**Three-boom tunnel drilling jumbo with a basket boom**

**Who and why**
- Tunnelling contractors on road and rail drives need a wheeled rig that drills the blast holes in a rock face, then lifts a crew to charge and scale it.
- Volume: 40 a year. A middle-priced machine: cost matters, but downtime at the face costs more.

**Drilling**
- Three drill booms cover an arched face up to 13 m wide and 9.5 m high.
- Holes at least 4.5 m deep in one pass, with 20 kN of thrust at the bit.
- Takes the T38 drill steel and 45 mm bits that contractors already hold.

**Basket**
- Carries 500 kg of people and material, and reaches the crown of the face.
- Guard rails and entry to EN 280.
- The crew must get down if the power fails.

**Travel**
- Travelling size within 18.5 m long, 3.2 m wide and 4.2 m high.
- Travelling mass under 56 t.
- 14 km/h on the level; climbs a 12° ramp.

**Site**
- Drills on the tunnel's 380 V, 500 A three-phase supply, up to 80 m from the connection. Travels without it.
- Wet, gritty and badly lit, with falling stones. Electrical equipment to IP65.
- The driver must see the face over the booms.

**Maker**
- A heavy plate and welding shop for mining machines.
- Its saw takes lengths up to 6 m.
- It makes no hydraulic cylinders or gears of its own.

---

**What the face asks of a boom**

The feed must lie parallel to the tunnel at every hole, so reach is counted at the feed, not at the boom's head. I put the side booms' roots 1,150 mm from the centre and 2,460 mm high. Each drill boom has 4,750 mm from lift axis to wrist, plus a 2,500 mm telescope.

Swung out 40°, a side feed stands 1.15 + 8.80 sin 40° + 0.79 cos 40° = 7.4 m from the centre. Raised 65°, it stands 2.46 + 8.60 sin 65° + 0.79 cos 65° = 10.6 m high. A fixed boom of the same reach would add 2.5 m to the rig, making about 19.4 m against the 18.5 m allowed.

At a 9.5 m crown the middle boom stands at about 53°, with its feed's nose 9.1 m ahead of the front axle. Level and drawn in, the same boom has its nose at 8.9 m. The rig therefore needn't move between crown and middle.

**Two cylinders for swing and lift**

With a boom fully out and swung 40°, 20 kN at the bit acts 6.26 m from the swing axis: 125 kN m. A separate swing cylinder would have to stand out sideways, but the side boom's lift brackets already reach 1,457 mm from the centre, and half the rig's width is 1,463 mm.

Instead, two equal 180/100 cylinders lie under each boom. Pushing together they lift; working against each other they swing. Each pushes 585 kN at 230 bar. Level and straight ahead, their 0.50 m lever gives 580 kN m, against roughly 200 kN m of boom weight. Swung out with the weight held, I estimate 150 kN m left for swinging.

A cross link carries one upright and one level 80 mm pin, both in greased bronze bushes. All four booms share this root. At 40 rigs a year I don't want casting patterns, so lugs are flame-cut from S355 plate, welded, then bored in line.

**A boom that slides**

The outer boom is a 310 mm square section with a 16 mm wall; the inner is 240 mm with 14 mm. Both are hollow section, bought to order as neither is a stock size, and sawn. At the outer boom's mouth I estimate 84 kN m from weight and 77 kN m from side thrust. The inner tube's modulus is about 840 cm³, so its corner sees about 190 MPa, against a 355 MPa yield. Fatigue at the boom's welds must still be worked out. Bronze pads on shims take the wear.

The telescope cylinder is a long, thin column. Its 80 mm rod taken over the full 6.1 m would buckle at 112 kN, and the cylinder pushes 105 kN at its 110 bar relief. Two milled acetal shoes at the barrel's head slide inside the inner tube and cut the rod's span to 2.6 m: π²EI/l² = 614 kN. Of the 105 kN, weight and even a thrust straight along the boom need about 43 kN at 65°; the rest is for pad friction.

**Turning the feed**

Cylinders and levers at the boom's head would turn the feed through less than half a circle, and I want it above, below or beside the boom. I buy two rotary actuators.

- **Roll-over**, ±180°, rated 32 kN m. Drilling straight up, thrust needs 20 × 0.79 = 16 kN m and weight about 11.
- **Feed swing**, ±135°, rated 29 kN m. Thrust needs 20 × 0.593 = 12 kN m, and with the feed out and the drill back I estimate weight at as much again. At the end of a hole the drill and its sled add 0.21 × 9.81 × 5.25 = 11, so the nose on the rock must bear part of the load.
- **Tilt**, 0 to 90°, by a 110/56 cylinder giving 25 kN m. The drawn-back feed weighs on it with about 20.

The extension cylinder slides the whole feed 1,800 mm and holds its rubber nose on the rock. At 100 bar it pushes 50 kN. Drilling reaction and a steep feed's weight take 28, leaving 22 kN on the nose. The boom has to bear that push too: swung out 40°, the full 50 kN would turn it with 313 kN m, against the 150 above. The extension must therefore push more gently there, and also when drilling straight up, where the roll-over sets a like limit.

**5.25 m of drill travel in a 6.7 m beam**

A direct cylinder of 5.25 m stroke would be over 10 m long when out. A 70/45 cylinder with half that stroke fits inside the beam, and 11 mm ropes double its travel. It feeds by pulling: 2,258 mm² × 23 MPa / 2 = 26 kN at the drill before friction. The 136 mm sheaves, sized to fit inside, are only twelve rope diameters across, so ropes are wear parts.

The beam is extruded 6061-T6. One die gives all four V rails, and three beams a rig use about 800 m a year. Roll-formed stainless strips clip over the rails and acetal pads run on them. The saw stops at 6 m, so a 700 mm tail is butt-welded on, where bending is small.

**The basket**

To put its floor 1.6 m under the crown with the face 9.1 m ahead, the basket boom needs about 9.3 m from lift axis to basket. At 2.3 m under it, which the raised canopy calls for, it still needs √(8.15² + 3.87²) = 9.0 m. One 3 m stage gives 7.5 m; two give 10.5 m. A levelling cylinder keeps the floor flat. With 500 kg at the front rail it must hold 7.4 kN m plus about 3.5 for the basket. That is over its rating of 10, but under its peak of 12.5. It must become a 90/45 cylinder, with 4,771 / 3,436 = 1.39 times the pull and so a rating of 13.9; its thicker barrel has to clear the boom's head.

**Carrier**

The booms load the front axle with about 41 t, so it gets twin tyres at roughly 10 t each. Steered wheels are then out: the inner tyre stands 27 mm from the frame. The frame bends in the middle instead, by ±42°. Steering effort at standstill is to be tested. The rear axle rocks 8° each way, to keep its wheels on the ground. Whether the front tyres, 14.00R24, may carry 10 t each at 14 km/h must be settled with their maker.

The front jacks slide out 700 mm a side. The cab travels low and rises 1.1 m to look over the booms.

**Power, hoses and cables**

Each drill boom has its own 75 kW motor-pump set. With an 11 kW compressor and an 11 kW water pump that makes 247 kW, about 464 A. A diesel drives the wheels and can move the booms without mains. The 100 m cable winds on a reel at the tail.

Two hose bundles run along one side of each drill boom, loop round the wrist and end at a twelve-line block on the feed holder. From there the drill's hoses pass over a drum that travels half as far as the drill. Four sealed controllers, one a boom, set the booms' valve banks. Stop buttons drop motors, valves and diesel together.

**Assembly and service**

Both frames are welded and painted and get their axles; the rear one is filled, and the two are pinned together. The contents of the side boxes, the valve banks and the cab follow. Booms are built on a bench, and the basket boom goes on with its basket before the drill booms. The telescope cylinder enters the inner tube 29 mm low, to pass a stiffening rib, then rises and gets its lower shoe. Wrists, holders and feeds follow, then hoses and calibration. The pads at a boom's mouth are re-shimmed in place; those on the inner tube's tail need it drawn out. The bronze bushes of the boom joints have grease nipples, and a bar locks the frames for work at the joint.

**Check against the brief**

- Face 13 × 9.5 m: met on reach, 14.8 m wide and 10.6 m high. Swung fully out, a boom lifts only from −22° to +57°.
- Holes: met, 5.2 m from a flat face.
- Thrust 20 kN: met by calculation. At the side wall of a 13 m face the swing cylinders then leave only about 8 kN to press the nose on the rock, so steadiness there is to be tested. T38 steel and 45 mm bit: met, with a T38 shank and R32 bits.
- Basket at the crown: met on reach, but with the canopy over its rear half partly lowered, as it stands 2.2 m over the floor when raised. Stones could then hit the crew: the canopy must stay up and cover the front half too, on four legs pinned in their posts, as a heavy stone could buckle its cylinder. The top holes then lie level with its edge, so charging them by bendable hose from a floor 2.3 m under the crown is to be tested. The model below has neither this nor any other change I call for yet, and all of them hold up its release. The 500 kg load is to be tested; at the front rail it takes the levelling cylinder over its rating.
- EN 280: **missed** by 3 mm at the toe board, which stands 147 mm over the floor against 150. A board 155 mm high will stand 152 over it, but the hand rail must then rise 5 mm to keep the entry 920 high. The rail stands 1,106 mm over the floor and a drop bar closes the entry; approval to be tested.
- Power failure: to be tested. A battery-driven pump and a hand pump let the basket down, but one that is swung out more than about 10° must first be swung inward to come near the ground, on 6 L/min.
- Size: met, about 16.9 × 2.93 × 3.82 m against 18.5 × 3.2 × 4.2.
- Mass under 56 t: **missed on my estimate**. The specification says 51 t, but the pieces add up to about 57 t before oil, fuel and hoses. Filled, it may reach 59, so more than 3 t must go, first from the frames' 60 mm side plates; their strength and the rig's balance have to be worked out again.
- 14 km/h: met, geared for 16; at 59 t, with 2% for rolling, it takes 45 kW of the diesel's 164. The 12° ramp: not shown; at the same mass and rolling it needs 4.5 kN m at the shaft before losses, against 5.0 rated and 7.0 at peak. A tenth lost would use up the rating, so the losses, and how long the drive may exceed 5.0, must be worked out.
- 380 V, 500 A and 80 m: met on length, with 100 m. The current isn't shown: 464 A rests on assumed motor data and leaves out the battery charger, so it must be worked out from the makers' data. How warm the cable gets with turns left on the reel is to be tested. Three layers left on would halve what it may carry, so all but the last layer must be drawn off and laid out before drilling. Even that layer cuts the usual 540 A for this cable to about 430, so it needs thicker cores, or the motors a cap on their load. Should the drawing-off be forgotten, a temperature sensor in the reel, for which the slip ring needs signal contacts, must cut the mains before the insulation suffers. Travel without mains: met, by the diesel.
- IP65 and protection from falling stones: to be tested. The 380 V motors are listed without an IP class and must be ordered to IP65; the cab roof's strength has to be calculated.
- Driver's view: to be tested; the basket boom's root stands straight ahead of the seat, so sight lines must be drawn first.
- Light: lamps on the nose, the jack posts and the drill booms, and two light bars on the cab; how well they light the face is to be tested.
- Price: not costed; it must be before release.

Weak spots that stay open:

- The basket boom stands over the drill booms' roots. Swung 25° or more it can't go below +12°, so its floor stays above 4.2 m. Lower side walls would be charged from the ground or after moving the rig; the buyer has to be asked whether that will do. The controller must enforce the limit.
- The basket's first-stage cylinder has an estimated buckling margin of 4.7 at its relief setting of 80 bar, but only 1.6 if an outside load drives it to 230 bar. Its counterbalance valve must therefore open at 100 bar: that leaves 4.7 × 80 / 100 = 3.8 and still holds 95 kN.
- With the feed tilted square and drawn back, weight alone nearly uses up the roll-over's rating, so the controller must have the feed extended first.

design.py (build123d, millimetres) builds the pieces and their assembly, and ends with product, the parts list, where each made piece names the folder of its shop programs. Part 1 of 8:

FILE: design.py
"""Three-boom tunnel drilling jumbo with a basket boom.

Every link is drawn with X forward, Y to the driver's left and Z up. Flat plates lie about their middle plane; pins, bushes and bolts stand along Z.
"""

import math
from collections import namedtuple
from contextlib import contextmanager
from functools import cache

from build123d import *


# ---------------------------------------------------------------- materials and finishes
STEEL, SHEET, PIN_STEEL, STAINLESS = "structural steel S355", "mild steel S235", "alloy steel 42CrMo4", "stainless steel 304"
ALUMINIUM, SLED_ALLOY, BRONZE, ACETAL, RUBBER = "aluminium 6061-T6", "aluminium 7075-T6", "phosphor bronze", "acetal (POM)", "rubber NBR"
ORANGE, GREY, SLATE, BLACK, WHITE = "#f2500f paint", "#59616e paint", "#44484f paint", "#18191c paint", "#f4f4f0 paint"
SILVER, ZINC, CHROME, HOSE, EARTH = "#b4b2ac paint", "zinc steel", "chrome", "black rubber", "#7a9a20 plastic"

# ---------------------------------------------------------------- fits and threads
RUNNING, EASY, END_PLAY, WELD_GAP = 0.08, 0.3, 0.5, 0.1
CLOSE_IN = 0.06  # by so much a bush's bore shrinks when it is pressed in
PITCH = {3: 0.5, 4: 0.7, 5: 0.8, 6: 1, 8: 1.25, 10: 1.5, 12: 1.75, 16: 2, 20: 2.5, 24: 3}
CLEAR = {3: 3.4, 4: 4.5, 5: 5.5, 6: 6.6, 8: 9, 10: 11, 12: 13.5, 16: 17.5, 20: 22, 24: 26}
HEXAGON = {8: (13, 5.3), 10: (16, 6.4), 12: (18, 7.5), 16: (24, 10), 20: (30, 12.5), 24: (36, 15)}  # ISO 4017: across flats, height
CAP_HEAD = {3: 5.5, 4: 7, 5: 8.5, 6: 10, 8: 13, 10: 16, 12: 18, 16: 24, 20: 30}  # ISO 4762
SUNK_HEAD = 2.24  # ISO 10642, times the thread
WASHER_T = 1.6  # ISO 7089 M8
NIPPLE, NIPPLE_THREAD, GREASE_HOLE, GREASE_GROOVE = 6, 8, 4.5, (6, 1.5)  # for nipples DIN 71412 A M6x1; the groove round a bush is so wide and so deep

AHEAD, BACK, LEFT, RIGHT, UP, DOWN = (1, 0, 0), (-1, 0, 0), (0, 1, 0), (0, -1, 0), (0, 0, 1), (0, 0, -1)
BOTH = (1, -1)
ON_BASE = (Align.CENTER, Align.CENTER, Align.MIN)
Ram = namedtuple("Ram", "bore rod tube closed stroke pin barrel_eye rod_eye neck")  # a hydraulic cylinder: closed is from eye to eye, the eyes are given by their widths


def tight(diameter):
    """The size of what is pressed into a bore: about twice the tolerances of both."""
    return diameter + min(0.09, round(0.03 + diameter / 1000, 2))


def polar(radius, angle, centre=(0, 0)):
    return centre[0] + radius * math.cos(math.radians(angle)), centre[1] + radius * math.sin(math.radians(angle))


def grid(dx, dy, centre=(0, 0)):
    """The four corners of a rectangle of holes."""
    return [(centre[0] + i * dx / 2, centre[1] + j * dy / 2) for i in BOTH for j in BOTH]


def circle_of(count, diameter, first=0):
    return [polar(diameter / 2, first + 360 * k / count) for k in range(count)]


# ---------------------------------------------------------------- boom root, the same for all four booms
# With a boom swung right out, the stroke of its cylinders ends the lift at -22 and +57 degrees.
SWING, LIFT, BASKET_SWING, BASKET_LIFT = (-40, 40), (-30, 65), (-45, 45), (-25, 65)
ROOT_PIN, ROOT_BORE, BUSH_FLANGE, BUSH_LENGTH, SEAL_WIDTH = 80, 95, 5, 40, 8
LINK, LINK_REACH = 200, 200  # the cross link's square section; from the swing axis to the lift axis
LUG_T, LUG_REACH, LUG_RADIUS, LUG_BASE = 50, 200, 100, 300
SWING_LUG_T, SWING_BUSH_LENGTH = 80, 70  # on the boom support and on the boom's end
SWING_WEB_T, SWING_WEB_FROM, SWING_WEB_Y = 60, 95, 90  # between the swing lugs, so far from the pin and from the middle
BOOM_LUG_RADIUS, BOOM_LUG_UNDER = 90, 100  # its foot reaches so far under the pin: the rod of a cylinder passes there
LUG_INSIDE = LINK / 2 + END_PLAY + BUSH_FLANGE
LUG_MIDDLE, LUG_OUTSIDE, SWING_MIDDLE, SWING_OUTSIDE = (LUG_INSIDE + share * t for t in (LUG_T, SWING_LUG_T) for share in (0.5, 1))
ENCODER_SCREWS, MAGNET, MAGNET_LENGTH = [(0, 64), (0, -64)], 12, 16
FORK_AT, FORK_REACH, FORK_T, FORK_WIDTH, FORK_PIN, FORK_BORE = (0, 250, -500), 140, 160, 140, 70, 82
FORK_LUG_T, FORK_LUG_RADIUS, FORK_GUSSET, FORK_GUSSET_T, LIFT_PIN, RAM_PIN = 70, 62, 150, 80, 70, 50
FORK_INSIDE, FORK_BUSH_LENGTH, FORK_LUG_BASE, FORK_GUSSET_Y = FORK_T / 2 + BUSH_FLANGE + END_PLAY, 75, 280, FORK_AT[1] - 20
# Swung out 40 degrees, a feed's 20 kN turn the boom with 125 kN m. One cylinder then holds up to 640 kN in pushing and the other up to 490 kN in pulling;
# their counterbalance valves open at 300 bar, which is 760 and 530 kN.
LIFT_RAM = Ram(bore=180, rod=100, tube=205, closed=1220, stroke=850, pin=LIFT_PIN, barrel_eye=50, rod_eye=70, neck=110)
LIFT_BALL, CLEVIS_GAP, CLEVIS_T = 110, 80, 30

# ---------------------------------------------------------------- drill boom: X from the lift axis, drawn in
OUTER, OUTER_WALL, END_PLATE_T, END_PLATE_WIDTH = 310, 16, 30, 390
OUTER_FROM, OUTER_TO = LUG_REACH + END_PLATE_T, 3540
LIFT_EYE = (1500, OUTER / 2 + CLEVIS_T + CLEVIS_GAP / 2, -430)
SADDLE_AT, SADDLE_T, SADDLE_TOP, SADDLE_BOTTOM, SADDLE_GUSSET_T = 1660, 70, 100, -480, 25
SADDLE_SHOULDER, SADDLE_LEG = -90, 35  # its legs reach up the side walls, inside the basket's hose rails
CLEVIS_FOOT, SADDLE_MOUTH = (-470, -250), 80  # from and to where a clevis plate stands on the saddle; the gap over the saddle's hole
BOOM_LAMP_AT, BOOM_LAMP_Z, LAMP_BRIDGE_T, MOUTH_LUG_AT, MOUTH_LUG_Z = 2050, -215, 12, 110, -100
TOP_DOUBLER, TOP_DOUBLER_T, TOP_DOUBLER_AT = (950, 240), 20, 655  # behind the mouth, where the tail pad of a boom that is fully out presses with 210 kN
COLLAR, COLLAR_T, SCRAPER_T = 370, 25, 12
SCRAPER_SCREWS = grid(200, 340)
INNER, INNER_WALL, INNER_FROM, INNER_TO, TELESCOPE = 240, 14, 330, 4150, 2500
SLEEVE, SLEEVE_WALL, SLEEVE_FROM = 270, 14, 3560
PAD_T, PAD_LENGTH, PAD_WIDTH, PAD_SCREWS, PAD_GREASE = 16, 160, 200, [(0, 58), (0, -58)], 7
SHIM_T, THIN_SHIM_T = 2.5, 1.5  # on tubes of nominal size; each is changed at fitting, and as its pad wears, for one that leaves 0.5 of play
TAIL_RIB_T, TAIL_RIB_AT, INNER_RIB = 25, 25, 28  # inside the top of a sliding tube, so far from its tail, and so deep
TELESCOPE_PIN_AT, END_PLATE_PORT = 275, -90
TELESCOPE_RAM = Ram(bore=110, rod=80, tube=125, closed=3600, stroke=TELESCOPE, pin=40, barrel_eye=230, rod_eye=INNER - 2 * INNER_WALL - 1, neck=60)
BARREL_FLANGE, BARREL_FLANGE_T, BARREL_SHOE_SCREWS = (150, 190), 25, [(76, 52), (-76, 52)]  # at the head of the telescope's barrel
BARREL_SHOE_T, BARREL_SHOE_PLAY, BARREL_SHOE_CORNER, BARREL_SHOE_CHAMFER, BARREL_SHOE_RECESS = 30, 1, 30, 2, 20
SEAM_ROOM, SEAM_DEPTH = 30, 4  # for the weld bead inside the inner boom, on whichever wall it lies
HEAD_FLANGE, HEAD_FLANGE_T, PILOT = 420, 30, 100
HEAD_BOLTS = grid(150, 326) + grid(326, 150)
TRAY_FROM, TRAY_TO, TRAY_Y, TRAY_WIDTH, TRAY_TOP, TRAY_DEPTH, TRAY_T = 1280, 4130, -350, 200, 70, 110, 4
TRAY_ARMS, TRAY_CLAMPS, STRAP_T = (3610, 3820), (2030, 2460, 2880, 3290, 3980), 5
BUNDLE, BUNDLE_Y, BUNDLE_Z = 70, (-308, -392), -10
HOSE_GUIDE_AT, HOSE_GUIDE_T, GUIDE_CAP = 1790, 25, (176, 50)

# ---------------------------------------------------------------- wrist: X from the feed swing axis, Y toward the feed
ROLL, FEED_SWING, TILT = (-180, 180), (-135, 135), (0, 90)
WRIST_AT, ROLL_BODY, ROLL_FLANGE_T, ROLL_END, ROLL_PAD = 4750, 360, 45, 230, 200
ROLL_FROM = INNER_TO + HEAD_FLANGE_T - WRIST_AT
COVER, COVER_T, COVER_FROM, COVER_TO, COVER_TOP, COVER_WRAP = 420, 3, -170, 215, 335, 230
COVER_SCREWS = [(x, angle) for x in (-110, 150) for angle in (-80, 80)]
SWING_FLANGE, SWING_FLANGE_T, SWING_BODY, SWING_LENGTH, SWING_OUTPUT, ARM_FACE = 420, 30, 340, 250, 330, 490
SWING_BOLTS = circle_of(8, 380, 22.5)
ARM_BOLTS = [polar(140, angle + 90 * k) for angle in (15, 75) for k in range(4)]
ARM_WEB_T, ARM_FLANGE_T, ARM_BOSS = 30, 30, 130
ARM_LID_AT, ARM_LID_LENGTH, ARM_LID_T = (590, 566), 780, 12
DOWEL, DOWEL_LENGTH, HEAD_DOWELS, SWING_DOWELS, ARM_DOWELS = 25, 28, circle_of(2, 340), circle_of(2, 380), circle_of(2, 280)
PIVOT, HORN, TILT_BASE = (1350, 790), (1136, 610), (-1050, 0)  # the last from the pivot
TILT_RAM = Ram(bore=110, rod=56, tube=125, closed=850, stroke=410, pin=40, barrel_eye=2 * LUG_INSIDE - 3, rod_eye=LINK - 2 * ARM_FLANGE_T - 1, neck=60)

# ---------------------------------------------------------------- feed holder: X and Y from the tilt pivot
HOLDER_FROM, HOLDER_TO, HOLDER_WIDTH, HOLDER_T, HOLDER_BOSS = -1950, 350, 300, 15, 160
DECK = LUG_INSIDE + HOLDER_T
BELLY = [(HOLDER_FROM, 0), (-1180, HOLDER_T / 2 - DECK), (205, HOLDER_T / 2 - DECK), (HOLDER_TO, -30)]
HOLDER_BLOCKS, HOLDER_BLOCK, HOLDER_BLOCK_BOLTS = (-1680, 120), 300, (-90, 90)
BEAM_Z, EXTENSION, EXTENSION_AT, EXTENSION_Z = 350, 1800, -1870, 206
EXTENSION_RAM = Ram(bore=80, rod=56, tube=95, closed=2100, stroke=EXTENSION, pin=30, barrel_eye=49, rod_eye=49, neck=100)
BELLY_PORT, DECK_PORT = (-800, 90), (-1300, 90)  # for the hoses of the tilt and extension cylinders
CHEEK_GAP, CHEEK_T, CHEEK_REACH = 50, 15, EXTENSION_Z - DECK
BARREL_SADDLE_AT, BARREL_SADDLE_FOOT, BARREL_SADDLE_HORN, BARREL_SADDLE_PLAY = 110, 90, (65, 44), 1.5  # round the head of the extension's barrel
BARREL_SADDLE_MOUTH, GREASE_ARCH = EXTENSION_RAM.rod + 6, (40, 21)
MANIFOLD_AT, MANIFOLD_SIZE, MANIFOLD_PORTS, MANIFOLD_BOLTS = (-50, -290), (110, 270, 80), (-114, -72, -30, 30, 72, 114), [(30, 0), (-30, 0)]
DRILL_PORT, RAM_PORT, PORT_PITCH, PORT_THREAD = (24, -16), (16, 20), 1.5, 16  # ISO 9974-1 ports M24x1.5 and M16x1.5, and the heights of their rows

# ---------------------------------------------------------------- feed: X from its tail, Z from the middle of the beam
FEED_LENGTH, FEED, BEAM_FROM, BEAM_TO, FEED_LUG_AT = 7180, 5250, 220, 6900, 5310
BEAM_SEAM = 920  # the saw takes 6000, so a short tail is butt-welded on, where the beam is hardly bent
RAIL_Y, RAIL_Z, RAIL_BARB, RAIL_EDGE, BEAM_SIDE, BEAM_TOP = 110, 88, 22, 4, 90, 92
BEAM_ROOM, GROOVE_Y, GROOVE_Z = (68, 80), 80, 30
STRIP_T, SLIDE_PLAY, V_PAD_T, PAD_GRIP, BLOCK_HALF, BLOCK_OUT, BLOCK_BOLT_Y = 1, 0.3, 6, 0.04, 35, 152, 135
SLED_BLOCK, SLED_BLOCK_BOLTS = 160, (-50, 50)
SLED_Z, SLED_T = RAIL_Z + BLOCK_HALF, 20
SLED_TOP = SLED_Z + SLED_T
ROD_Z = SLED_TOP + 100
END_T, END_BOLTS, PULLEY_AT = 20, grid(184, 2 * RAIL_Z), 120
ROPE, ROPE_GROOVE, ROPE_LOW, ROPE_HIGH, SHEAVE_WIDTH, SHEAVE_PIN, SHEAVE_BORE, BEARING_WIDTH = 11, 12, -68, 104, 33, 30, 55, 34
Adjuster = namedtuple("Adjuster", "size at out length nut")  # a hollow screw in the beam's end plate, with its lock nut
ADJUSTER, SMALL_ADJUSTER = Adjuster(20, (50, 62), 30, 100, 10), Adjuster(8, (69, 107), 20, 40, 4)
NOSE_AT, NOSE_T, NOSE_BOLTS, NOSE_SEAT = 240, 16, [(85, 0), (-85, 0)], 12
FEED_RAM = Ram(bore=70, rod=45, tube=82, closed=2860, stroke=FEED // 2, pin=30, barrel_eye=2 * GROOVE_Y - 1, rod_eye=BEARING_WIDTH, neck=50)
FEED_PIN_AT, CARRIAGE_PINS, CARRIAGE_T = 330, (0, 135, 295), 15
SUPPORT_AT, BARREL_SUPPORT_T, SUPPORT_SCREWS, FEED_PORT_AT = FEED_PIN_AT + FEED_RAM.closed - 90, 40, (-15, 15), 2990
LUG_BOLTS, SKID_AT, SKID_Y, SKID_BOLTS = grid(150, 100), 6720, 42, (-45, 45)
LUG_DOWEL, LUG_DOWEL_LENGTH, LUG_DOWELS = 16, 26, (-72, 72)  # they carry the extension cylinder's 50 kN
BULKHEAD_AT, BULKHEAD_BOLTS, GUARD_AT, GUARD_SCREWS = 3700, grid(170, 72), (4620, 5140), (4560, 5200)
GUARD_T, GUARD_BAR, GUARD_BEND, DRUM_WALL = 6, 20, 35, 5
DRUM_AT, DRUM_Y, DRUM, DRUM_FLANGE, DRUM_WIDTH, DRUM_AXLE, DRUM_BLOCKS_AT = 270, -150, 324, 410, 196, 40, 410
DRILL_HOSE, DRILL_HOSES, RAM_HOSE, FEED_HOSES = 30, [SLED_TOP + 42 + 32 * k for k in range(6)], 20, (108, 140)
SLED_AT, SLED_LENGTH, SLED_BLOCKS, DRILL_BOLTS = 920, 600, (-215, 215), grid(200, 190)
DRILL_FROM, DRILL_NOSE, SHANK_END, COUPLING, ROD_LENGTH = 560, 1400, 1565, 190, 5525  # T38 shank and coupling, hexagon 35 rod, R32 bit
MIDDLE_AT, MIDDLE_UPRIGHT, CENTRALISER_T, CENTRALISER_BORE, FRONT_UPRIGHT = 4180, 140, 40, 80, 115
TIE_Y, TIE_WIDTH, TIE_T, TIE_GAP, TIE_SCREWS, ANCHOR, ANCHOR_BOLTS = 45, 26, 20, 6, (20, 70), 520, [(170, 0), (-170, 0)]
ANCHOR_WIDTH = 58
SMALL_ROPE, SMALL_ROPE_Z, SMALL_PULLEY, SMALL_PULLEY_AT = 3, SLED_Z - 8, 48, 50
ROPE_STUDS = [(-s * (SLED_LENGTH / 2 - 20), s * (TIE_Y - SMALL_PULLEY / 2)) for s in BOTH]
STOP_AT, STOP_Y, STOP_SIZE, STOP_BOLTS = SLED_AT + ANCHOR / 2 + FEED, 16, (100, 18, 16), (-35, 0, 35)

# ---------------------------------------------------------------- basket boom: X from the lift axis, drawn in
BASKET_OUTER_TO, STAGE, BASKET_PIVOT = 3850, 3000, 4500
SECOND, SECOND_WALL, SECOND_FROM, SECOND_TO = 250, 12, 245, 4000
THIRD, THIRD_WALL, THIRD_FROM, THIRD_TO = 200, 10, 500, 4080
THIN_PAD_T, FIRST_RAM_AT, FIRST_RAM_Z, SECOND_RAM_AT, STAGE_PORT = 11, 640, -250, 450, -60
SECOND_RIB, THIRD_RIB = 40, 22  # the depths of their tail ribs
SECOND_COLLAR = SECOND + 48
STAGE_SADDLE_AT, STAGE_SADDLE_T, STAGE_SADDLE_TOP, STAGE_SADDLE_BOTTOM = BASKET_OUTER_TO + 5, 20, -70, -180
FIRST_RAM = Ram(bore=110, rod=80, tube=125, closed=3285, stroke=STAGE, pin=30, barrel_eye=49, rod_eye=49, neck=70)
SECOND_RAM = Ram(bore=110, rod=80, tube=125, closed=3590, stroke=STAGE, pin=40, barrel_eye=SECOND - 2 * SECOND_WALL - 1, rod_eye=THIRD - 2 * THIRD_WALL - 1, neck=60)
STAGE_FLANGE, STAGE_SHOE_SCREWS = (130, 170), [(66, 46), (-66, 46)]  # at the head of the second cylinder's barrel
GUIDE, GUIDE_WALL, GUIDE_LENGTH, GUIDE_Y, GUIDE_Z, HOSE_EYE_AT, HOSE_EYE_Y = 50, 4, 2850, -225, (-60, 25), 1650, -520
HEAD_T, HEAD_GAP, BASKET_LUG_Y, BASKET_BOSS, BASKET_BORE, BASKET_BUSH = 20, 100, 195, 100, 60, 110

# ---------------------------------------------------------------- basket: from its pivot
FLOOR_Z, FLOOR_FRAME_T, FLOOR_T, BASKET_REAR, BASKET_FRONT, REAR_HALF, FRONT_HALF = 130, 10, 3, 100, 1540, 600, 480
FLOOR_TOP = FLOOR_Z + FLOOR_FRAME_T + FLOOR_T
RAIL, RAIL_WALL, RAIL_INSET, RAIL_BEND, MID_RAIL, TOP_RAIL, RAIL_FLARE, TOE_BOARD = 38, 3, 40, 115, 730, 1230, 110, 150  # EN 280: the rail 1100 over the floor
FLOOR_RIB_Y, SIDE_POSTS, MAST, MAST_WALL, MAST_AT, TRIM_T = BASKET_LUG_Y + HEAD_T, (620, 1120), 140, 10, 176, 4
CANOPY_Z, CANOPY_FROM, CANOPY_TO, CANOPY_HALF = 2320, 0, 790, 530
# For travel the canopy is drawn down and the basket boom dips 10 degrees, over the middle drill boom, which dips 6 with its feed rolled under it; the side feeds
# are rolled 80 degrees up. The cab's roof is then the highest point, at 3817.
CANOPY_POST, CANOPY_POST_TOP, CANOPY_LEG, CANOPY_LEG_LENGTH = 60, 1340, 50, 1230
CANOPY_RAM = Ram(bore=50, rod=32, tube=60, closed=1100, stroke=940, pin=30, barrel_eye=MAST - 2 * MAST_WALL - 1, rod_eye=49, neck=45)  # in the mast
CANOPY_RAM_Z = CANOPY_Z - CHEEK_REACH - CANOPY_RAM.closed - CANOPY_RAM.stroke
GATE_BAR, GATE_EAR, GATE_LUG_T, GATE_OPEN, GATE_STOP_AT, RAIL_OVER = (40, 10), 100, 16, 80, 60, 30  # a drop bar between the left posts leaves an entry 440 wide and 920 high, as EN 280 asks
BASKET_PORT, MAST_PORT_Z, HARNESS_Z = (330, -110), 330, 560
LEVEL_HORN, LEVEL_BASE = (-240, 90), (-230, 850)
LEVEL_RAM = Ram(bore=80, rod=45, tube=92, closed=660, stroke=380, pin=30, barrel_eye=49, rod_eye=HEAD_GAP - 1, neck=65)

# ---------------------------------------------------------------- carrier: X from the front axle, Z from the floor
WIDTH, TRAVEL_LENGTH, TRAVEL_HEIGHT, CLEARANCE = 2926, 16789, 3817, 370
SIDE_ROOT, MIDDLE_ROOT, BASKET_ROOT = (0, 1150, 2460), (480, 0, 2140), (-790, 0, 3190)
TYRE, TYRE_WIDTH, RIM, WHEEL_OFFSET, DISC_T, HUB_PILOT = 1370, 375, 610, 214.5, 16, 370  # 14.00R24
AXLE_Z, HUB_FACE, WHEEL_BOLTS = TYRE / 2, WIDTH / 2 - TYRE_WIDTH / 2 - WHEEL_OFFSET - 2 * DISC_T, circle_of(10, 425)
AXLE_SEAT_Z, AXLE_SEAT_T, AXLE_SEAT_Y, AXLE_BOLTS = 860, 40, 490, grid(470, 110)
PINION_AT, SHAFT_Z, SHAFT, SHAFT_FLANGE, SHAFT_FLANGE_T, SHAFT_BOLTS = 430, 850, 120, 225, 16, circle_of(8, 196, 22.5)  # ISO 7646 flanges, whose eight M16 grip 14 kN m
SPIGOT, SPIGOT_HEIGHT, CROSS_OFF, JOINT_HALF, SHAFT_SLOT = 140, 4, 760, 150, 235  # the centre shaft's crosses lie at the same distance before and behind the articulation
FRAME_Y, FRAME_T, FRAME_TOP, FRAME_FRONT, FRAME_REAR, DECK_T, WALL_T = 600, 60, 1300, 830, -3100, 30, 50
DECK_TOP, FRAME_INSIDE, ARCH_TOP, BELLY_T = FRAME_TOP + DECK_T, FRAME_Y - FRAME_T, AXLE_SEAT_Z + AXLE_SEAT_T, 30
BULKHEADS, BULKHEAD_T = (-720, -2080), 40
HINGE_AT, HINGE_LEVELS, STEER, TONGUE = FRAME_REAR - WALL_T - LUG_REACH, (550, 1140), (-42, 42), 350
MIDSHIP, MIDSHIP_BOLTS = (HINGE_AT + CROSS_OFF + JOINT_HALF, BULKHEADS[1] + 180), grid(340, 140)  # the two flanges of the midship bearing
LOCK_BAR, LOCK_BAR_T, LOCK_PIN, LOCK_BAR_AT = 800, 30, 50, (HINGE_AT - 500, 1250)  # the frame lock, stowed upright on the rear frame
LOCK_BAR_HOLES, LOCK_BAR_FRONT = [polar(length, -90, LOCK_BAR_AT) for length in (0, LOCK_BAR)], polar(LOCK_BAR, -4, LOCK_BAR_AT)
STEER_BASE, STEER_EYE = (BULKHEADS[1] - BULKHEAD_T / 2 - LUG_REACH, 420), (HINGE_AT - TONGUE + LUG_REACH, 400)
STEER_RAM = Ram(bore=125, rod=63, tube=150, closed=880, stroke=590, pin=RAM_PIN, barrel_eye=110, rod_eye=110, neck=70)
STEER_LUG_T = 30
STEER_LUG_Z = STEER_RAM.rod_eye / 2 + END_PLAY + STEER_LUG_T / 2

# ---------------------------------------------------------------- boom support
SUPPORT_T, SUPPORT_FACE, SUPPORT_TOP, GUSSET_T, GUSSET_Y, BRACE_Y = 60, SIDE_ROOT[0] - LUG_REACH, 2680, 40, 315, 570
SUPPORT_BACK, RIB_LEVELS = SUPPORT_FACE - SUPPORT_T, (1490, 2030, SIDE_ROOT[2] - SWING_MIDDLE, SUPPORT_TOP - GUSSET_T / 2)
RIB_DEPTH, RIB_END, WEB_T, BACK_PLATE_T = 240, 1290, 40, 20  # the upper three ribs, a web and a back plate make a closed box, which takes a side boom's 200 kN m to the brace with 30 MPa of shear
BRACE_SILL, BACK_PLATE_PORT = RIB_LEVELS[0] + GUSSET_T / 2 + 15, 50  # the brace's window begins over the lowest rib; a hole for each hose of the cylinders
ROOT_RIB_END, ROOT_RIB_DEPTH = 80, 200
SUPPORT_BOX_BACK = SUPPORT_BACK - RIB_DEPTH - BACK_PLATE_T
PEDESTAL_FACE, PEDESTAL_HALF, PEDESTAL_TOP, TOWER_FACE, TOWER_TOP = MIDDLE_ROOT[0] - LUG_REACH, 345, 2360, BASKET_ROOT[0] - LUG_REACH, 3420
WING_FOOT, WING_LEAN, WING_LENGTH, WING_T = 190, 24, 860, 20
LIFT_HOSE_AT, BUNDLE_AT, BASKET_HOSE_AT = (110, -320), [(-400, 60), (-475, 60)], (-250, 60)  # where they leave the plate, from a boom's root

# ---------------------------------------------------------------- fenders, bumper and outriggers
FENDER, FENDER_T, FENDER_OUT = [(800, 800), (800, 1020), (450, 1436), (-450, 1436), (-800, 1020), (-800, 800)], 8, 1410
BUMPER_AT, BUMPER_T, BUMPER_TOP, BUMPER_HALF = 1110, 30, 1010, 1430
BUMPER_FACE, NOSE_FACE, NOSE_SHEET, NOSE_BOTTOM, NOSE_HALF, NOSE_ROOT, NOSE_RIBS = BUMPER_AT + BUMPER_T, 1400, 12, 465, 330, 690, (600, 930)
TOW_HOLES, PANEL_T, BONNET_HALF, BONNET_T, BONNET_SCREWS = [(112, 865), (-112, 865)], 12, 530, 4, (80, 330)
BONNET_VENT, BONNET_VENTS_AT, BONNET_VENT_PITCH, BUMPER_BOLTS = 25, 240, 65, [(s * 780, 870) for s in BOTH]  # the bolts close the threads for two lashing eyes
OUTRIGGER_AT, OUTRIGGER_Z, OUTRIGGER_SLOPE, OUTRIGGER = 985, 742, 7, 700
HOUSING, HOUSING_FROM, HOUSING_TO, OUTRIGGER_BEAM, BEAM_INNER_END = (250, 310, 12.5), 25, 1200, (220, 280, 16), 95  # the beam slides on grease, with 2.5 a side for the tolerances of both tubes
DOUBLER_LENGTH, DOUBLER_T, CROSS_BAR = 600, 40, (80, 40)  # a jack's 260 kN press on the housing's mouth with 790 kN
POST, POST_WALL, POST_Y, POST_FOOT, POST_TOP, POST_PLATE_T = 230, 12, 1330, 445, 1120, 25
OUTRIGGER_PIN_AT, HOUSING_NIPPLE_AT = 60, 560
OUTRIGGER_RAM = Ram(bore=63, rod=40, tube=76, closed=960, stroke=OUTRIGGER, pin=30, barrel_eye=HOUSING[0] - 2 * HOUSING[2] - 1, rod_eye=OUTRIGGER_BEAM[0] - 2 * OUTRIGGER_BEAM[2] - 1, neck=55)
JACK, JACK_BORE, JACK_BARREL, JACK_ROD, JACK_FOOT, JACK_BOLTS, REAR_JACK = 600, 140, 165, 100, 260, circle_of(4, 110, 45), (-6600, 1150)
BOX_AT, BOX_LENGTH, BOX_FLOOR, BOX_OUT, BOX_T, BOX_END_T, LID_T = -1950, 2100, 480, 1440, 10, 20, 6
BOX_WIDTH = BOX_OUT - FRAME_Y
LID_BOLTS = grid(BOX_LENGTH - BOX_END_T, 600)
PARTITION_AT, PARTITION_TOP, PARTITION_T, DRAINS = 120, 1020, 6, [(x, y) for x in (-1000, 70, 170, 1000) for y in (-380, 360)]

# ---------------------------------------------------------------- cab: Z from the underside of its floor
CAB_FRONT, CAB_REAR, CAB_HALF, CAB_HEIGHT, CAB_LIFT, SILL, CEILING, VISOR = -1500, -2950, 1080, 2250, 1100, 730, 1970, 90
PILLAR, PILLAR_WALL, CAB_FLOOR_T, CAB_SHEET, CAB_WALL_T, ROOF_T, GLASS_T = 90, 5, 12, 6, 10, 8, 10
DOOR_PILLAR, DOOR_LAP, DOOR_HINGES, DOOR_OPEN, HINGE_OFF, LOCK_Z, STRIKER_OFF = -2040, 25, (400, 1600), 90, 25, 850, 75
LIFT_MAST, LIFT_MAST_WALL, LIFT_SLEEVE, LIFT_SLEEVE_WALL, LIFT_SLEEVE_LENGTH, LIFT_MAST_Y, LIFT_MAST_TOP = 180, 12, 230, 12, 700, 330, 3400
PUCK, PUCK_SEAT, PUCKS_AT = 80, 40, (70, 630)
LIFT_MAST_AT, CAB_RAM_AT = CAB_REAR - CAB_WALL_T - LIFT_SLEEVE / 2, CAB_REAR - CAB_WALL_T - CHEEK_REACH
CAB_RAM = Ram(bore=63, rod=45, tube=76, closed=1400, stroke=CAB_LIFT, pin=30, barrel_eye=49, rod_eye=49, neck=55)
CONSOLE_AT, CONSOLE_Z, CONSOLE_DEPTH, CONSOLE_HALF = -1790, 760, 360, 700

# ---------------------------------------------------------------- rear frame
REAR_AXLE, REAR_NOSE, REAR_BODY, REAR_TOP, REAR_DECK_T = -5500, HINGE_AT - TONGUE, -4200, 1600, 25
REAR_END = MIDDLE_ROOT[0] + LINK_REACH + WRIST_AT + PIVOT[0] + EXTENSION_AT + EXTENSION_RAM.closed - FEED_LUG_AT + FEED_LENGTH - TRAVEL_LENGTH
REAR_DECK, REAR_HALF_WIDTH, SKIRT_T, SKIRT_TOP = REAR_TOP + REAR_DECK_T, 1410, 10, 1750
BEARERS = (REAR_BODY - BULKHEAD_T / 2, REAR_JACK[0] + POST / 2 + BULKHEAD_T / 2)
ROCK, REAR_ARCH_TOP = (-8, 8), 960  # the rear axle rocks about its pinion, until a pad meets the arch of a side plate
TRUNNION, TRUNNION_AT, TRUNNION_TOP, TRUNNION_FOOT, TRUNNION_BOLTS = 200, 325, 1010, 45, grid(100, 420)
TRUNNION_FROM, TRUNNION_TO = 305, 400
HOOD_T, HOOD_FOOT, HOOD_SHOULDER, HOOD_TOP, HOOD_ROOF_HALF, HOOD_END_T = 3, 1650, 2850, 3200, 1100, 8
HOOD_LENGTH, HOOD_BOLTS = (REAR_BODY - REAR_END) / 3, [(x, 1700) for x in (-450, 0, 450)]
HOOD_SIDE, HOOD_RIB_AT, HOOD_RIB_DEPTH = REAR_HALF_WIDTH + SKIRT_T + HOOD_T, 555, 70
HATCH, HATCH_LAP, HATCH_HINGES, HATCH_LOCK_Z = (540, SKIRT_TOP + 20, HOOD_SHOULDER - 50), 15, (1950, 2620), 2000  # half its width, its sill and its top
EXHAUST_AT, HOSE_DROP, BRAKE_DROP = -200, (-6720, 650), (-3980, 260)  # on the engine; where the hoses of the rear jacks and of the rear brakes go down
HOODS_AT = [REAR_BODY - (k + 0.5) * HOOD_LENGTH for k in range(3)]
REEL_AT, REEL_Z, REEL, REEL_CORE, REEL_CORE_T, REEL_WIDTH, REEL_FLANGE_T = -7090, 2430, 1500, 800, 6, 520, 8
REEL_STAND_Y, REEL_STAND_T, REEL_HUB, REEL_SHAFT_HALF, REEL_LOCK_AT, REEL_UNIT_BOLTS = 330, 50, 160, 535, 515, circle_of(4, 310, 45)
REEL_BOSS_LENGTH, REEL_NIPPLE_AT = 70, 11
REEL_JOURNAL, REEL_BORE, REEL_SEAT, REEL_BOSS, REEL_SLEEVE, CORE_PORT, CORE_PORT_AT, MAINS = 130, 80, 145, 200, 170, 80, -150, 70

# ---------------------------------------------------------------- bolted units and where they stand
Mount = namedtuple("Mount", "holes size foot length")
ENGINE, ENGINE_AT = Mount(grid(760, 660), 20, 20, 45), (-5600, 0)
GEARBOX, GEARBOX_AT, DROP_BOX = Mount(grid(480, 660), 20, 20, 45), (-4700, 0), (HINGE_AT - CROSS_OFF - JOINT_HALF - 280, HINGE_AT - CROSS_OFF - JOINT_HALF)
RADIATOR, RADIATOR_AT = Mount([(0, 470), (0, -470)], 12, 10, 30), (-6235, 0)
POWER_PACK, POWER_PACKS_AT = Mount(grid(420, 560, (200, 0)), 20, 20, 45), [(-4950, 980), (-6300, 980), (-4950, -980)]
OIL_TANK, OIL_TANK_AT, OIL_TANK_SIZE = Mount(grid(800, 780), 12, 10, 30), (-6200, -990), (950, 700, 1050)
CABINET, CABINET_AT = Mount(grid(900, 660), 12, 10, 30), (-7300, -1010)
WATER_REEL, WATER_REEL_AT, WATER_REEL_Z = Mount(grid(500, 740), 12, 10, 30), (-7380, 1000), 700
OIL_COOLER, OIL_COOLER_AT = Mount([(380, 0), (-380, 0)], 12, 10, 30), (-5000, -520)
REEL_FOOT = Mount([(300, 0), (-300, 0)], 20, 20, 45)
BAY, BAY_AT, FUEL_TANK_SIZE = Mount(grid(800, 680), 10, 10, 20), (-480, 0), (950, 600, 520)  # in a side box: the fuel tank or the compressor
BATTERY, BATTERIES_AT = Mount([(0, 290), (0, -290)], 10, 10, 20), [(400, 0), (750, 0)]
ISOLATOR, ISOLATOR_AT = Mount([(0, 70), (0, -70)], 8, 6, 16), (120, 1200)  # outside, on the front wall of the left box
WATER_PUMP, WATER_PUMP_AT = Mount(grid(350, 580), 10, 10, 20), (575, 0)
VALVE_BANK, VALVE_BANKS_AT = Mount([(260, 0), (-260, 0)], 12, 15, 40), [(s * 960, z) for s in BOTH for z in (1620, 1880)]
CARRIER_BANK_AT = (-5000, 520)
CONTROLLER, CONTROLLERS_AT = Mount(grid(200, 122), 6, 48, 60), [(s * 1130, z) for s in BOTH for z in (2300, 2520)]
CONTROLLER_SIZE, CONTROLLER_FLOOR, BOARD_Z, BOARD_SIZE, BOARD_SCREWS, GLANDS, GLAND_Z = (220, 140, 44), 6, 12, (150, 100), grid(140, 90), (-35, 35), 28
STOP_BOX, STOP_BOXES_AT = Mount([(0, 58), (0, -58)], 6, 6, 16), [(s * 1385, 1900) for s in BOTH]
SEAT, SEAT_AT = Mount(grid(560, 380), 10, 8, 20), (-2480, 0)
JOYSTICK, JOYSTICKS_AT = Mount([(50, 0), (-50, 0)], 6, 6, 12), [(CONSOLE_AT - 90, y) for y in (-560, -280, 280, 560)]
SCREEN, SCREENS_AT = Mount([(0, 80), (0, -80)], 6, 6, 12), [(CONSOLE_AT + 80, y) for y in (-420, 420)]
COOLING, COOLING_AT = Mount([(0, 290), (0, -290)], 10, 8, 20), (-2660, -660)
CONDENSER, CONDENSER_AT, COOLING_PORT = Mount(grid(480, 500), 8, 6, 16), (-720, 450), (-660, 300)
COLUMN, COLUMN_AT, COLUMN_TOP, COLUMN_RAKE = Mount(grid(110, 130), 10, 8, 20), (-2060, 0), 760, 25
PEDAL, PEDALS_AT = Mount([(0, 70), (0, -70)], 8, 6, 16), [(CONSOLE_AT, y) for y in (200, -230)]  # brake and throttle
SELECTOR_AT = (CONSOLE_AT + 80, 130)
CONSOLE_LEADS = [*JOYSTICKS_AT, *SCREENS_AT, SELECTOR_AT]
BRACE_UNIT, BRACE_UNIT_AT = Mount(grid(300, 160), 12, 10, 30), (-990, 1650)  # the emergency pump on the left brace, the brake block on the right
BASKET_CONTROLS, BASKET_CONTROLS_Z, BASKET_STOP_Z, INCLINOMETER_Z = Mount([(0, 100), (0, -100)], 8, 6, 16), 920, 1135, 460
FAIRLEAD, FAIRLEADS_AT = Mount([(0, 370), (0, -370)], 12, 10, 30), [(REAR_END + 80, y) for y in (0, WATER_REEL_AT[1])]
TAIL_STOP_AT = (-700, REAR_DECK + 200)

# ---------------------------------------------------------------- lamps and sensors
LAMP, LAMP_GUARDS = Mount([(0, -52)], 8, 6, 16), (635, 785)
NOSE_LAMPS, NOSE_CAMERAS, BUMPER_CAMERAS, POST_LAMPS = [(y, 715) for y in (-225, -78, 78, 225)], [(y, 570) for y in (-105, 105)], [(y, 1040) for y in (-460, 460)], (905, 1055)
ROOF_LAMP, ROOF_LAMPS_AT = Mount([(375, 0), (-375, 0)], 8, 6, 16), [(s * 610, CEILING + 130) for s in BOTH]
MARKER, MARKER_AT, SCANNER, SCANNER_AT = Mount([(140, 0), (-140, 0)], 6, 6, 12), (1150, 900), Mount([(0, 75), (0, -75)], 6, 6, 16), (1270, 0)


# ================================================================ sketches and features
def shape(*corners):
    """A sketch through (x, y) corners; a third number rounds that corner."""
    points = [c[:2] for c in corners]
    if sum(a[0] * b[1] - a[1] * b[0] for a, b in zip(points, points[1:] + points[:1])) < 0:
        points.reverse()
    with BuildSketch() as sketch:
        Polygon(*points, align=None)
        for x, y, radius in (c for c in corners if len(c) > 2 and c[2]):
            fillet(sketch.vertices().sort_by_distance((x, y, 0))[0], radius)
    return sketch.sketch


def symmetric(*half):
    """The corners of one side, from the bottom to the top, and their mirror images about the y axis."""
    return [*half, *((-c[0], *c[1:]) for c in reversed(half) if c[0])]


def box(x0, x1, y0, y1, radius=0):
    return shape((x0, y0, radius), (x1, y0, radius), (x1, y1, radius), (x0, y1, radius))


def panel(width, height, radius=0):
    return box(-width / 2, width / 2, -height / 2, height / 2, radius)


def disc(diameter, at=(0, 0)):
    with BuildSketch() as sketch:
        with Locations(at):
            Circle(diameter / 2)
    return sketch.sketch


def eye(radius, *corners, at=(0, 0)):
    """A lug: a round end about a pin, with tangents to the first and the last of its corners, which run anticlockwise."""
    def touch(corner, way):
        dx, dy = corner[0] - at[0], corner[1] - at[1]
        return math.degrees(math.atan2(dy, dx) + way * math.acos(radius / math.hypot(dx, dy)))
    start, end = touch(corners[-1], 1), touch(corners[0], -1)
    arc = [polar(radius, start + (end - start) % 360 * k / 2, at) for k in range(3)]
    with BuildSketch() as sketch:
        with BuildLine():
            Polyline(arc[2], *corners, arc[0])
            ThreePointArc(*arc)
        make_face()
    return sketch.sketch


def hollow_section(width, height, wall):
    """EN 10219 cold-formed hollow section."""
    return panel(width, height, 2 * wall) - panel(width - 2 * wall, height - 2 * wall, wall)


def fold_section(thickness, radius, *line):
    """The section of a folded sheet, from the corners of its middle line and the inside bend radius."""
    ways = [(Vector(b) - Vector(a)).normalized() for a, b in zip(line, line[1:])]
    left, right = [], []
    for point, before, after in zip(line, ways[:1] + ways, ways + ways[-1:]):
        mean = (before + after).normalized()
        out = Vector(-mean.Y, mean.X) * (thickness / 2 / mean.dot(before))
        turn = before.cross(after).Z
        radii = (0, 0) if abs(turn) < 1e-9 else (radius, radius + thickness)[::1 if turn > 0 else -1]
        left.append((point[0] + out.X, point[1] + out.Y, radii[0]))
        right.append((point[0] - out.X, point[1] - out.Y, radii[1]))
    return shape(*left, *reversed(right))


def pad(sketch, start, end, plane=Plane.XY, mode=Mode.ADD):
    """Extrudes a sketch between two distances from a plane."""
    extrude(plane.offset(start) * sketch, amount=end - start, dir=plane.z_dir, mode=mode)


def plate(sketch, thickness, plane=Plane.XY):
    pad(sketch, -thickness / 2, thickness / 2, plane)


def pocket(sketch, start, end, plane=Plane.XY):
    pad(sketch, start, end, plane, Mode.SUBTRACT)


def window(*sketches, plane=Plane.XY):
    for sketch in sketches:
        pocket(sketch, -5000, 5000, plane)


def holes(diameter, *points, plane=Plane.XY):
    """Holes right through, square to a plane."""
    with Locations(*(plane.location * Pos(*point) for point in points)):
        Cylinder(diameter / 2, 10000, mode=Mode.SUBTRACT)


def boss(diameter, at, along, length, mode=Mode.ADD):
    with Locations(Plane(at, z_dir=along)):
        Cylinder(diameter / 2, length, align=ON_BASE, mode=mode)


def bore(diameter, at, along, depth):
    boss(diameter, at, along, depth, Mode.SUBTRACT)


def block(x0, x1, y0, y1, z0, z1, radius=0):
    pad(box(x0, x1, y0, y1, radius), z0, z1)


def tapped(thread, at, along, depth):
    """A blind tapped hole: the thread at its major diameter, then the tap drill's run-out and point."""
    core, end = (thread - PITCH[thread]) / 2, depth + 2 * PITCH[thread]
    section = shape((0, 0), (thread / 2, 0), (thread / 2, depth), (core, depth), (core, end), (0, end + core * math.tan(math.radians(31))))
    revolve(Plane(at, z_dir=along) * (Plane.XZ * section), Axis(at, along), mode=Mode.SUBTRACT)


def grease_way(at, along, depth):
    """A nipple's thread, whose tap drill goes on into a bore."""
    bore(NIPPLE, at, along, NIPPLE_THREAD)
    bore(NIPPLE - PITCH[NIPPLE], at, along, depth + 2)


def grease_groove(diameter, z):
    """Round the outside of a bush, with two holes to the pin."""
    width, depth = GREASE_GROOVE
    pocket(disc(diameter + 2) - disc(diameter - 2 * depth), z - width / 2, z + width / 2)
    holes(GREASE_HOLE, (0, z), plane=Plane.XZ)


def countersink(diameter, at, along):
    with Locations(Plane(at, z_dir=along)):
        Cone(diameter / 2, 0, diameter / 2, align=ON_BASE, mode=Mode.SUBTRACT)


def turned(*corners, plane=Plane.XY, mode=Mode.ADD):
    """Revolves (radius, height) corners about the plane's normal."""
    revolve(plane * (Plane.XZ * shape(*corners)), Axis(plane.origin, plane.z_dir), mode=mode)


def ring(outside, inside, z0, z1, chamfer=1):
    r, b, c = outside / 2, inside / 2, chamfer
    turned((b + c, z0), (r - c, z0), (r, z0 + c), (r, z1 - c), (r - c, z1), (b + c, z1), (b, z1 - c), (b, z0 + c))


def bent_bar(diameter, wall, radius, *points):
    """A rod (wall 0) or tube along points, with one centre-line radius for all bends."""
    with BuildLine() as path:
        FilletPolyline(*points, radius=radius)
    section = disc(diameter) - disc(diameter - 2 * wall) if wall else disc(diameter)
    sweep(Plane(points[0], z_dir=Vector(points[1]) - Vector(points[0])) * section, path=path.wire())


# ================================================================ the list of pieces
PIECES, MAKERS = {}, {}


def made(name, material, finish, **more):
    def listed(maker):
        PIECES[name] = {"folder": maker.__name__[5:], "material": material, "finish": finish, **more}
        MAKERS[name] = cache(maker)
        return MAKERS[name]
    return listed


def bought(name, sold_as, kilograms, finish, material="steel", **more):
    def listed(maker):
        PIECES[name] = {"bought": sold_as, "grams": round(kilograms * 1000), "finish": finish, "material": material, **more}
        MAKERS[name] = cache(maker)
        return MAKERS[name]
    return listed


def thread(size, at, along, depth, male=False, pitch=None):
    return {"male": male, "d": size, "pitch": pitch or PITCH[size], "from": list(at), "to": list(Vector(at) + Vector(along) * depth)}


def thread_holes(threads):
    """The tapped holes of a bought unit."""
    for t in threads:
        way = Vector(t["to"]) - Vector(t["from"])
        bore(t["d"], t["from"], way, way.length)


# ================================================================ standard parts
def make_hexagon_bolt(size, length):
    flats, height = HEXAGON[size]
    with BuildPart() as part:
        with BuildSketch():
            RegularPolygon(flats / 2, 6, major_radius=False)
        extrude(amount=height)
        boss(size, (0, 0, 0), DOWN, length)
    return part.part


def make_cap_screw(size, length):
    with BuildPart() as part:
        boss(CAP_HEAD[size], (0, 0, 0), UP, size)
        boss(size, (0, 0, 0), DOWN, length)
        with BuildSketch(Plane.XY.offset(size)):
            RegularPolygon(0.42 * size, 6, major_radius=False)
        extrude(amount=-0.55 * size, mode=Mode.SUBTRACT)
    return part.part

def make_countersunk_screw(size, length):
    head = SUNK_HEAD * size / 2
    with BuildPart() as part:
        turned((0, 0), (head, 0), (size / 2, size / 2 - head), (size / 2, -length), (0, -length))
    return part.part


SCREWS = {"Bolt": ("ISO4017", make_hexagon_bolt), "Cap screw": ("ISO4762", make_cap_screw), "Countersunk screw": ("ISO10642", make_countersunk_screw)}
CIRCLIP = {30: (28.6, 1.5), 40: (37.5, 1.75), 50: (47, 2), 70: (67, 2.5), 80: (76.5, 2.5)}  # DIN 471: the groove's diameter, thickness
CLEVIS_PINS, PIN_HEAD, PIN_END = {}, 5, 7


def circlip(size):
    groove, thickness = CIRCLIP[size]
    with BuildPart() as part:
        pad(disc(size + 8) - disc(groove) - box(-1, 1, 0, size), 0, thickness)
    return part.part


@bought("Circlip 30", "circlip DIN 471 30x1.5", 0.003, "blackened steel", "spring steel", flexible=True)
def make_circlip_30():
    return circlip(30)


@bought("Circlip 40", "circlip DIN 471 40x1.75", 0.006, "blackened steel", "spring steel", flexible=True)
def make_circlip_40():
    return circlip(40)


@bought("Circlip 50", "circlip DIN 471 50x2", 0.01, "blackened steel", "spring steel", flexible=True)
def make_circlip_50():
    return circlip(50)


@bought("Circlip 70", "circlip DIN 471 70x2.5", 0.022, "blackened steel", "spring steel", flexible=True)
def make_circlip_70():
    return circlip(70)


@bought("Circlip 80", "circlip DIN 471 80x2.5", 0.027, "blackened steel", "spring steel", flexible=True)
def make_circlip_80():
    return circlip(80)


SHOULDER, SHOULDER_THREAD = 12, 16


@bought("Shoulder screw", "shoulder screw ISO 7379 12 x 12, M10", 0.04, "blackened steel", threads=[thread(10, (0, 0, -SHOULDER), DOWN, SHOULDER_THREAD, True)])
def make_shoulder_screw():
    """Holds rubber, a rope's eye or a bar that swings, and is tightened on metal."""
    with BuildPart() as part:
        boss(18, (0, 0, 0), UP, 9)
        boss(SHOULDER, (0, 0, 0), DOWN, SHOULDER)
        boss(10, (0, 0, 0), DOWN, SHOULDER + SHOULDER_THREAD)
        with BuildSketch(Plane.XY.offset(9)):
            RegularPolygon(3, 6, major_radius=False)
        extrude(amount=-5, mode=Mode.SUBTRACT)
    return part.part


@bought("Washer", "ISO7089 M8", 0.002, ZINC)
def make_washer():
    with BuildPart() as part:
        pad(disc(16) - disc(8.4), 0, WASHER_T)
    return part.part


@bought("Grease nipple", "grease nipple DIN 71412 A M6x1", 0.004, ZINC, threads=[thread(NIPPLE, (0, 0, 0), DOWN, 5.5, True)])
def make_grease_nipple():
    with BuildPart() as part:
        with BuildSketch():
            RegularPolygon(3.5, 6, major_radius=False)
        extrude(amount=3)
        turned((0, -5.5), (NIPPLE / 2, -5.5), (NIPPLE / 2, 3), (2.2, 5.5), (3.25, 8), (2, 10.5), (0, 10.5))
    return part.part


def clevis_pin(name):
    """A headed pin, head on z = 0, with a circlip's groove behind its grip."""
    size, grip = CLEVIS_PINS[name]
    r, head, root, end = (size - RUNNING) / 2, size / 2 + 5, CIRCLIP[size][0] / 2, -grip - PIN_END
    near, far = -grip - END_PLAY, -grip - END_PLAY - CIRCLIP[size][1] - 0.15
    with BuildPart() as part:
        turned((0, PIN_HEAD), (head - 1, PIN_HEAD), (head, PIN_HEAD - 1), (head, 0), (r, 0), (r, near), (root, near), (root, far), (r, far), (r, end + 1.5), (r - 1.5, end), (0, end))
    return part.part


def pin_piece(name, size, grip, finish=ZINC):
    """The chromed ones run in bronze: they are hardened and ground."""
    CLEVIS_PINS[name] = size, grip
    return made(name, PIN_STEEL, finish)


# ---------------------------------------------------------------- hydraulic cylinders, bought: X runs from the barrel's eye to the rod's, pins along Z
def ram_inside(ram):
    """Where the barrel ends, where its room begins and ends, and the piston's length."""
    end, piston = ram.closed - ram.neck - 5, min(56, round(0.45 * ram.bore))
    return end, end - 2 * piston - ram.stroke, end - piston, piston


def ram_barrel(ram, ball=0, valve=True):
    end, bottom, gland, piston = ram_inside(ram)
    radius = ball / 2 + 22 if ball else 0.85 * ram.pin
    with BuildPart() as part:
        turned((0, ram.neck), (ram.tube / 2 - 6, ram.neck), (ram.tube / 2, ram.neck + 6), (ram.tube / 2, end - 4), (ram.tube / 2 - 4, end), (ram.rod / 2 + 0.1, end),
               (ram.rod / 2 + 0.1, gland), (ram.bore / 2, gland), (ram.bore / 2, bottom), (0, bottom), plane=Plane.YZ)
        plate(disc(2 * radius), ram.barrel_eye)
        plate(box(0, ram.neck + 2, -0.8 * radius, 0.8 * radius), min(ram.barrel_eye, 0.5 * ram.tube))
        if valve:  # counterbalance valve
            plate(box(end - 190, end - 60, ram.bore / 2 + 2, ram.tube / 2 + 40), 60)
        if ball:
            Sphere(ball / 2 + 0.05, mode=Mode.SUBTRACT)
        else:
            holes(ram.pin, (0, 0))
    return part.part


def ram_rod(ram):
    end, bottom, gland, piston = ram_inside(ram)
    tail, radius = bottom - ram.closed, min(ram.pin, 0.85 * ram.pin + 8)
    with BuildPart() as part:
        turned((0, tail), (ram.bore / 2 - 0.1, tail), (ram.bore / 2 - 0.1, tail + piston), (ram.rod / 2, tail + piston), (ram.rod / 2, -ram.neck), (0, -ram.neck), plane=Plane.YZ)
        plate(disc(2 * radius), ram.rod_eye)
        plate(box(-ram.neck - 2, 0, -0.36 * ram.rod, 0.36 * ram.rod), min(ram.rod_eye, 0.66 * ram.rod))
        holes(ram.pin, (0, 0))
    return part.part


def sold_cylinder(ram):
    return f"hydraulic cylinder {ram.bore}/{ram.rod} x {ram.stroke}, 230 bar, with counterbalance valve and position encoder"


def barrel_of(name, ram, finish=BLACK, option="", option_kilograms=0, **more):
    return bought(f"{name} barrel", sold_cylinder(ram) + option, 6.2e-6 * ((ram.tube**2 - ram.bore**2) * ram.closed + 120 * ram.tube**2) + option_kilograms, finish, **more)


def rod_of(name, ram, option=""):
    return bought(f"{name} rod", sold_cylinder(ram) + option, 6.2e-6 * (ram.rod**2 * (ram.closed + 100) + 0.45 * ram.bore**3), CHROME)


# ================================================================ boom root
def root_lug(thickness, radius=LUG_RADIUS, under=LUG_BASE / 2):
    with BuildPart() as part:
        plate(eye(radius, (LUG_REACH, -under), (LUG_REACH, LUG_BASE / 2)), thickness)
        holes(ROOT_BORE, (0, 0))
        holes(8 - PITCH[8], *ENCODER_SCREWS)
        for x, y in ENCODER_SCREWS:
            for s in BOTH:
                bore(8, (x, y, s * thickness / 2), (0, 0, -s), 16)
        grease_way((-radius, 0, 0), AHEAD, radius - ROOT_BORE / 2)
    return part.part


@made("Root lug", STEEL, ORANGE)
def make_root_lug():
    return root_lug(LUG_T)


@made("Swing lug", STEEL, ORANGE)
def make_swing_lug():
    return root_lug(SWING_LUG_T)


@made("Boom lug", STEEL, ORANGE)
def make_boom_lug():
    return root_lug(SWING_LUG_T, BOOM_LUG_RADIUS, BOOM_LUG_UNDER)


@made("Swing web", STEEL, ORANGE)
def make_swing_web():
    """Two stand between the swing lugs, behind the cross link, so that both lugs bear the upward pull of a raised boom."""
    with BuildPart() as part:
        plate(box(-LUG_REACH, -SWING_WEB_FROM, -LUG_INSIDE, LUG_INSIDE), SWING_WEB_T)
    return part.part


@made("Cross link", STEEL, ORANGE)
def make_cross_link():
    half = LINK / 2
    with BuildPart() as part:
        plate(eye(half, (LINK_REACH + half - 15, -half), (LINK_REACH + half, 15 - half), (LINK_REACH + half, half - 15), (LINK_REACH + half - 15, half)), LINK)
        holes(ROOT_PIN, (0, 0))
        holes(ROOT_PIN, (LINK_REACH, 0), plane=Plane.XZ)
        holes(CLEAR[16], (0, 0), plane=Plane.XZ)
        holes(CLEAR[16], (LINK_REACH, 0))
    return part.part


def root_pin(outside):
    r, half = (ROOT_PIN - RUNNING) / 2, outside - END_PLAY
    with BuildPart() as part:
        turned((0, -half), (r - 1, -half), (r, 1 - half), (r, half - 1), (r - 1, half), (0, half))
        tapped(16, (r, 0, 0), BACK, 34)
        for s in BOTH:  # for the encoder's magnet and for a puller
            tapped(MAGNET, (0, 0, s * half), (0, 0, -s), MAGNET_LENGTH + 4)
    return part.part


@made("Root pin", PIN_STEEL, CHROME)
def make_root_pin():
    return root_pin(LUG_OUTSIDE)


@made("Swing pin", PIN_STEEL, CHROME)
def make_swing_pin():
    return root_pin(SWING_OUTSIDE)


def flanged_bush(length, seat=ROOT_BORE, pin=ROOT_PIN, groove=None, grooved=True):
    r, b = tight(seat) / 2, (pin + CLOSE_IN) / 2
    with BuildPart() as part:
        turned((b + 1, BUSH_FLANGE), (r + 12, BUSH_FLANGE), (r + 12, 0), (r, 0), (r, 1 - length), (r - 1, -length), (b + 1, -length), (b, 1 - length), (b, BUSH_FLANGE - 1))
        if grooved:
            grease_groove(2 * r, -(groove or length / 2 + 5))
    return part.part


@made("Root bush", BRONZE, "bronze")
def make_root_bush():
    return flanged_bush(BUSH_LENGTH)


@made("Swing bush", BRONZE, "bronze")
def make_swing_bush():
    return flanged_bush(SWING_BUSH_LENGTH)


@bought("Lip seal", "rotary lip seal 80x95x8 NBR", 0.04, HOSE, "rubber NBR")
def make_lip_seal():
    r, b = ROOT_BORE / 2, (ROOT_PIN - RUNNING) / 2
    with BuildPart() as part:
        turned((r, 0), (r, SEAL_WIDTH), (b + 2, SEAL_WIDTH), (b, 4), (b, 3), (b + 2, 0))
    return part.part


@bought("Angle encoder", "on-axis magnetic absolute angle encoder, 16 bit, zero taught in, CAN, 24 V, IP69K, M12 plug", 0.9, BLACK, "aluminium")
def make_angle_encoder():
    with BuildPart() as part:
        pad(disc(150), 0, 8)
        pad(disc(96), 8, 38)
        boss(16, (40, 0, 23), AHEAD, 28)
        bore(30, (0, 0, 0), UP, HEXAGON[MAGNET][1] + 2)  # round the magnet's head
        holes(CLEAR[8], *ENCODER_SCREWS)
    return part.part


@bought("Encoder magnet", f"target magnet in the hexagon head of a stainless screw M{MAGNET}x{MAGNET_LENGTH}, magnetised across", 0.025, "stainless steel",
        threads=[thread(MAGNET, (0, 0, 0), DOWN, MAGNET_LENGTH, True)])
def make_encoder_magnet():
    """Drawn tight on the end of a pin, with thread locker."""
    return make_hexagon_bolt(MAGNET, MAGNET_LENGTH)


@made("Fork lug", STEEL, ORANGE)
def make_fork_lug():
    """Its foot spreads toward the boom's middle, against the sideways push of a cylinder that is swung out."""
    reach = LUG_REACH + FORK_AT[0]
    with BuildPart() as part:
        plate(eye(FORK_LUG_RADIUS, (reach, -FORK_LUG_RADIUS), (reach, FORK_LUG_BASE - FORK_LUG_RADIUS)), FORK_LUG_T)
        holes(FORK_PIN, (0, 0))
    return part.part


@made("Fork gusset", STEEL, ORANGE)
def make_fork_gusset():
    """Under the lower lug and over the upper one: the cylinder of a raised boom pushes and pulls on them."""
    with BuildPart() as part:
        plate(shape((-LUG_REACH, 0), (-LUG_REACH, -FORK_GUSSET), (20 - LUG_REACH, -FORK_GUSSET), (-50, -20), (-50, 0)), FORK_GUSSET_T)
    return part.part


@made("Cardan fork", STEEL, ORANGE)
def make_cardan_fork():
    half, gap, end = FORK_WIDTH / 2, LIFT_RAM.rod_eye / 2 + 2, FORK_REACH + 62
    with BuildPart() as part:
        plate(eye(half, (end, -half), (end, half)), FORK_T)
        window(box(FORK_REACH - 74, end + 20, -gap, gap, 10))
        holes(FORK_BORE, (0, 0))
        holes(LIFT_PIN, (FORK_REACH, 0), plane=Plane.XZ)
        grease_way((0, half, 0), RIGHT, half - FORK_BORE / 2)
    return part.part


@made("Fork bush", BRONZE, "bronze")
def make_fork_bush():
    """One from each face of the fork. Their flanges bear the cylinder's thrust on the lugs, and the grease comes in between the two."""
    return flanged_bush(FORK_BUSH_LENGTH, FORK_BORE, FORK_PIN, grooved=False)


@pin_piece("Fork pin", FORK_PIN, 2 * (FORK_INSIDE + FORK_LUG_T), CHROME)
def make_fork_pin():
    return clevis_pin("Fork pin")
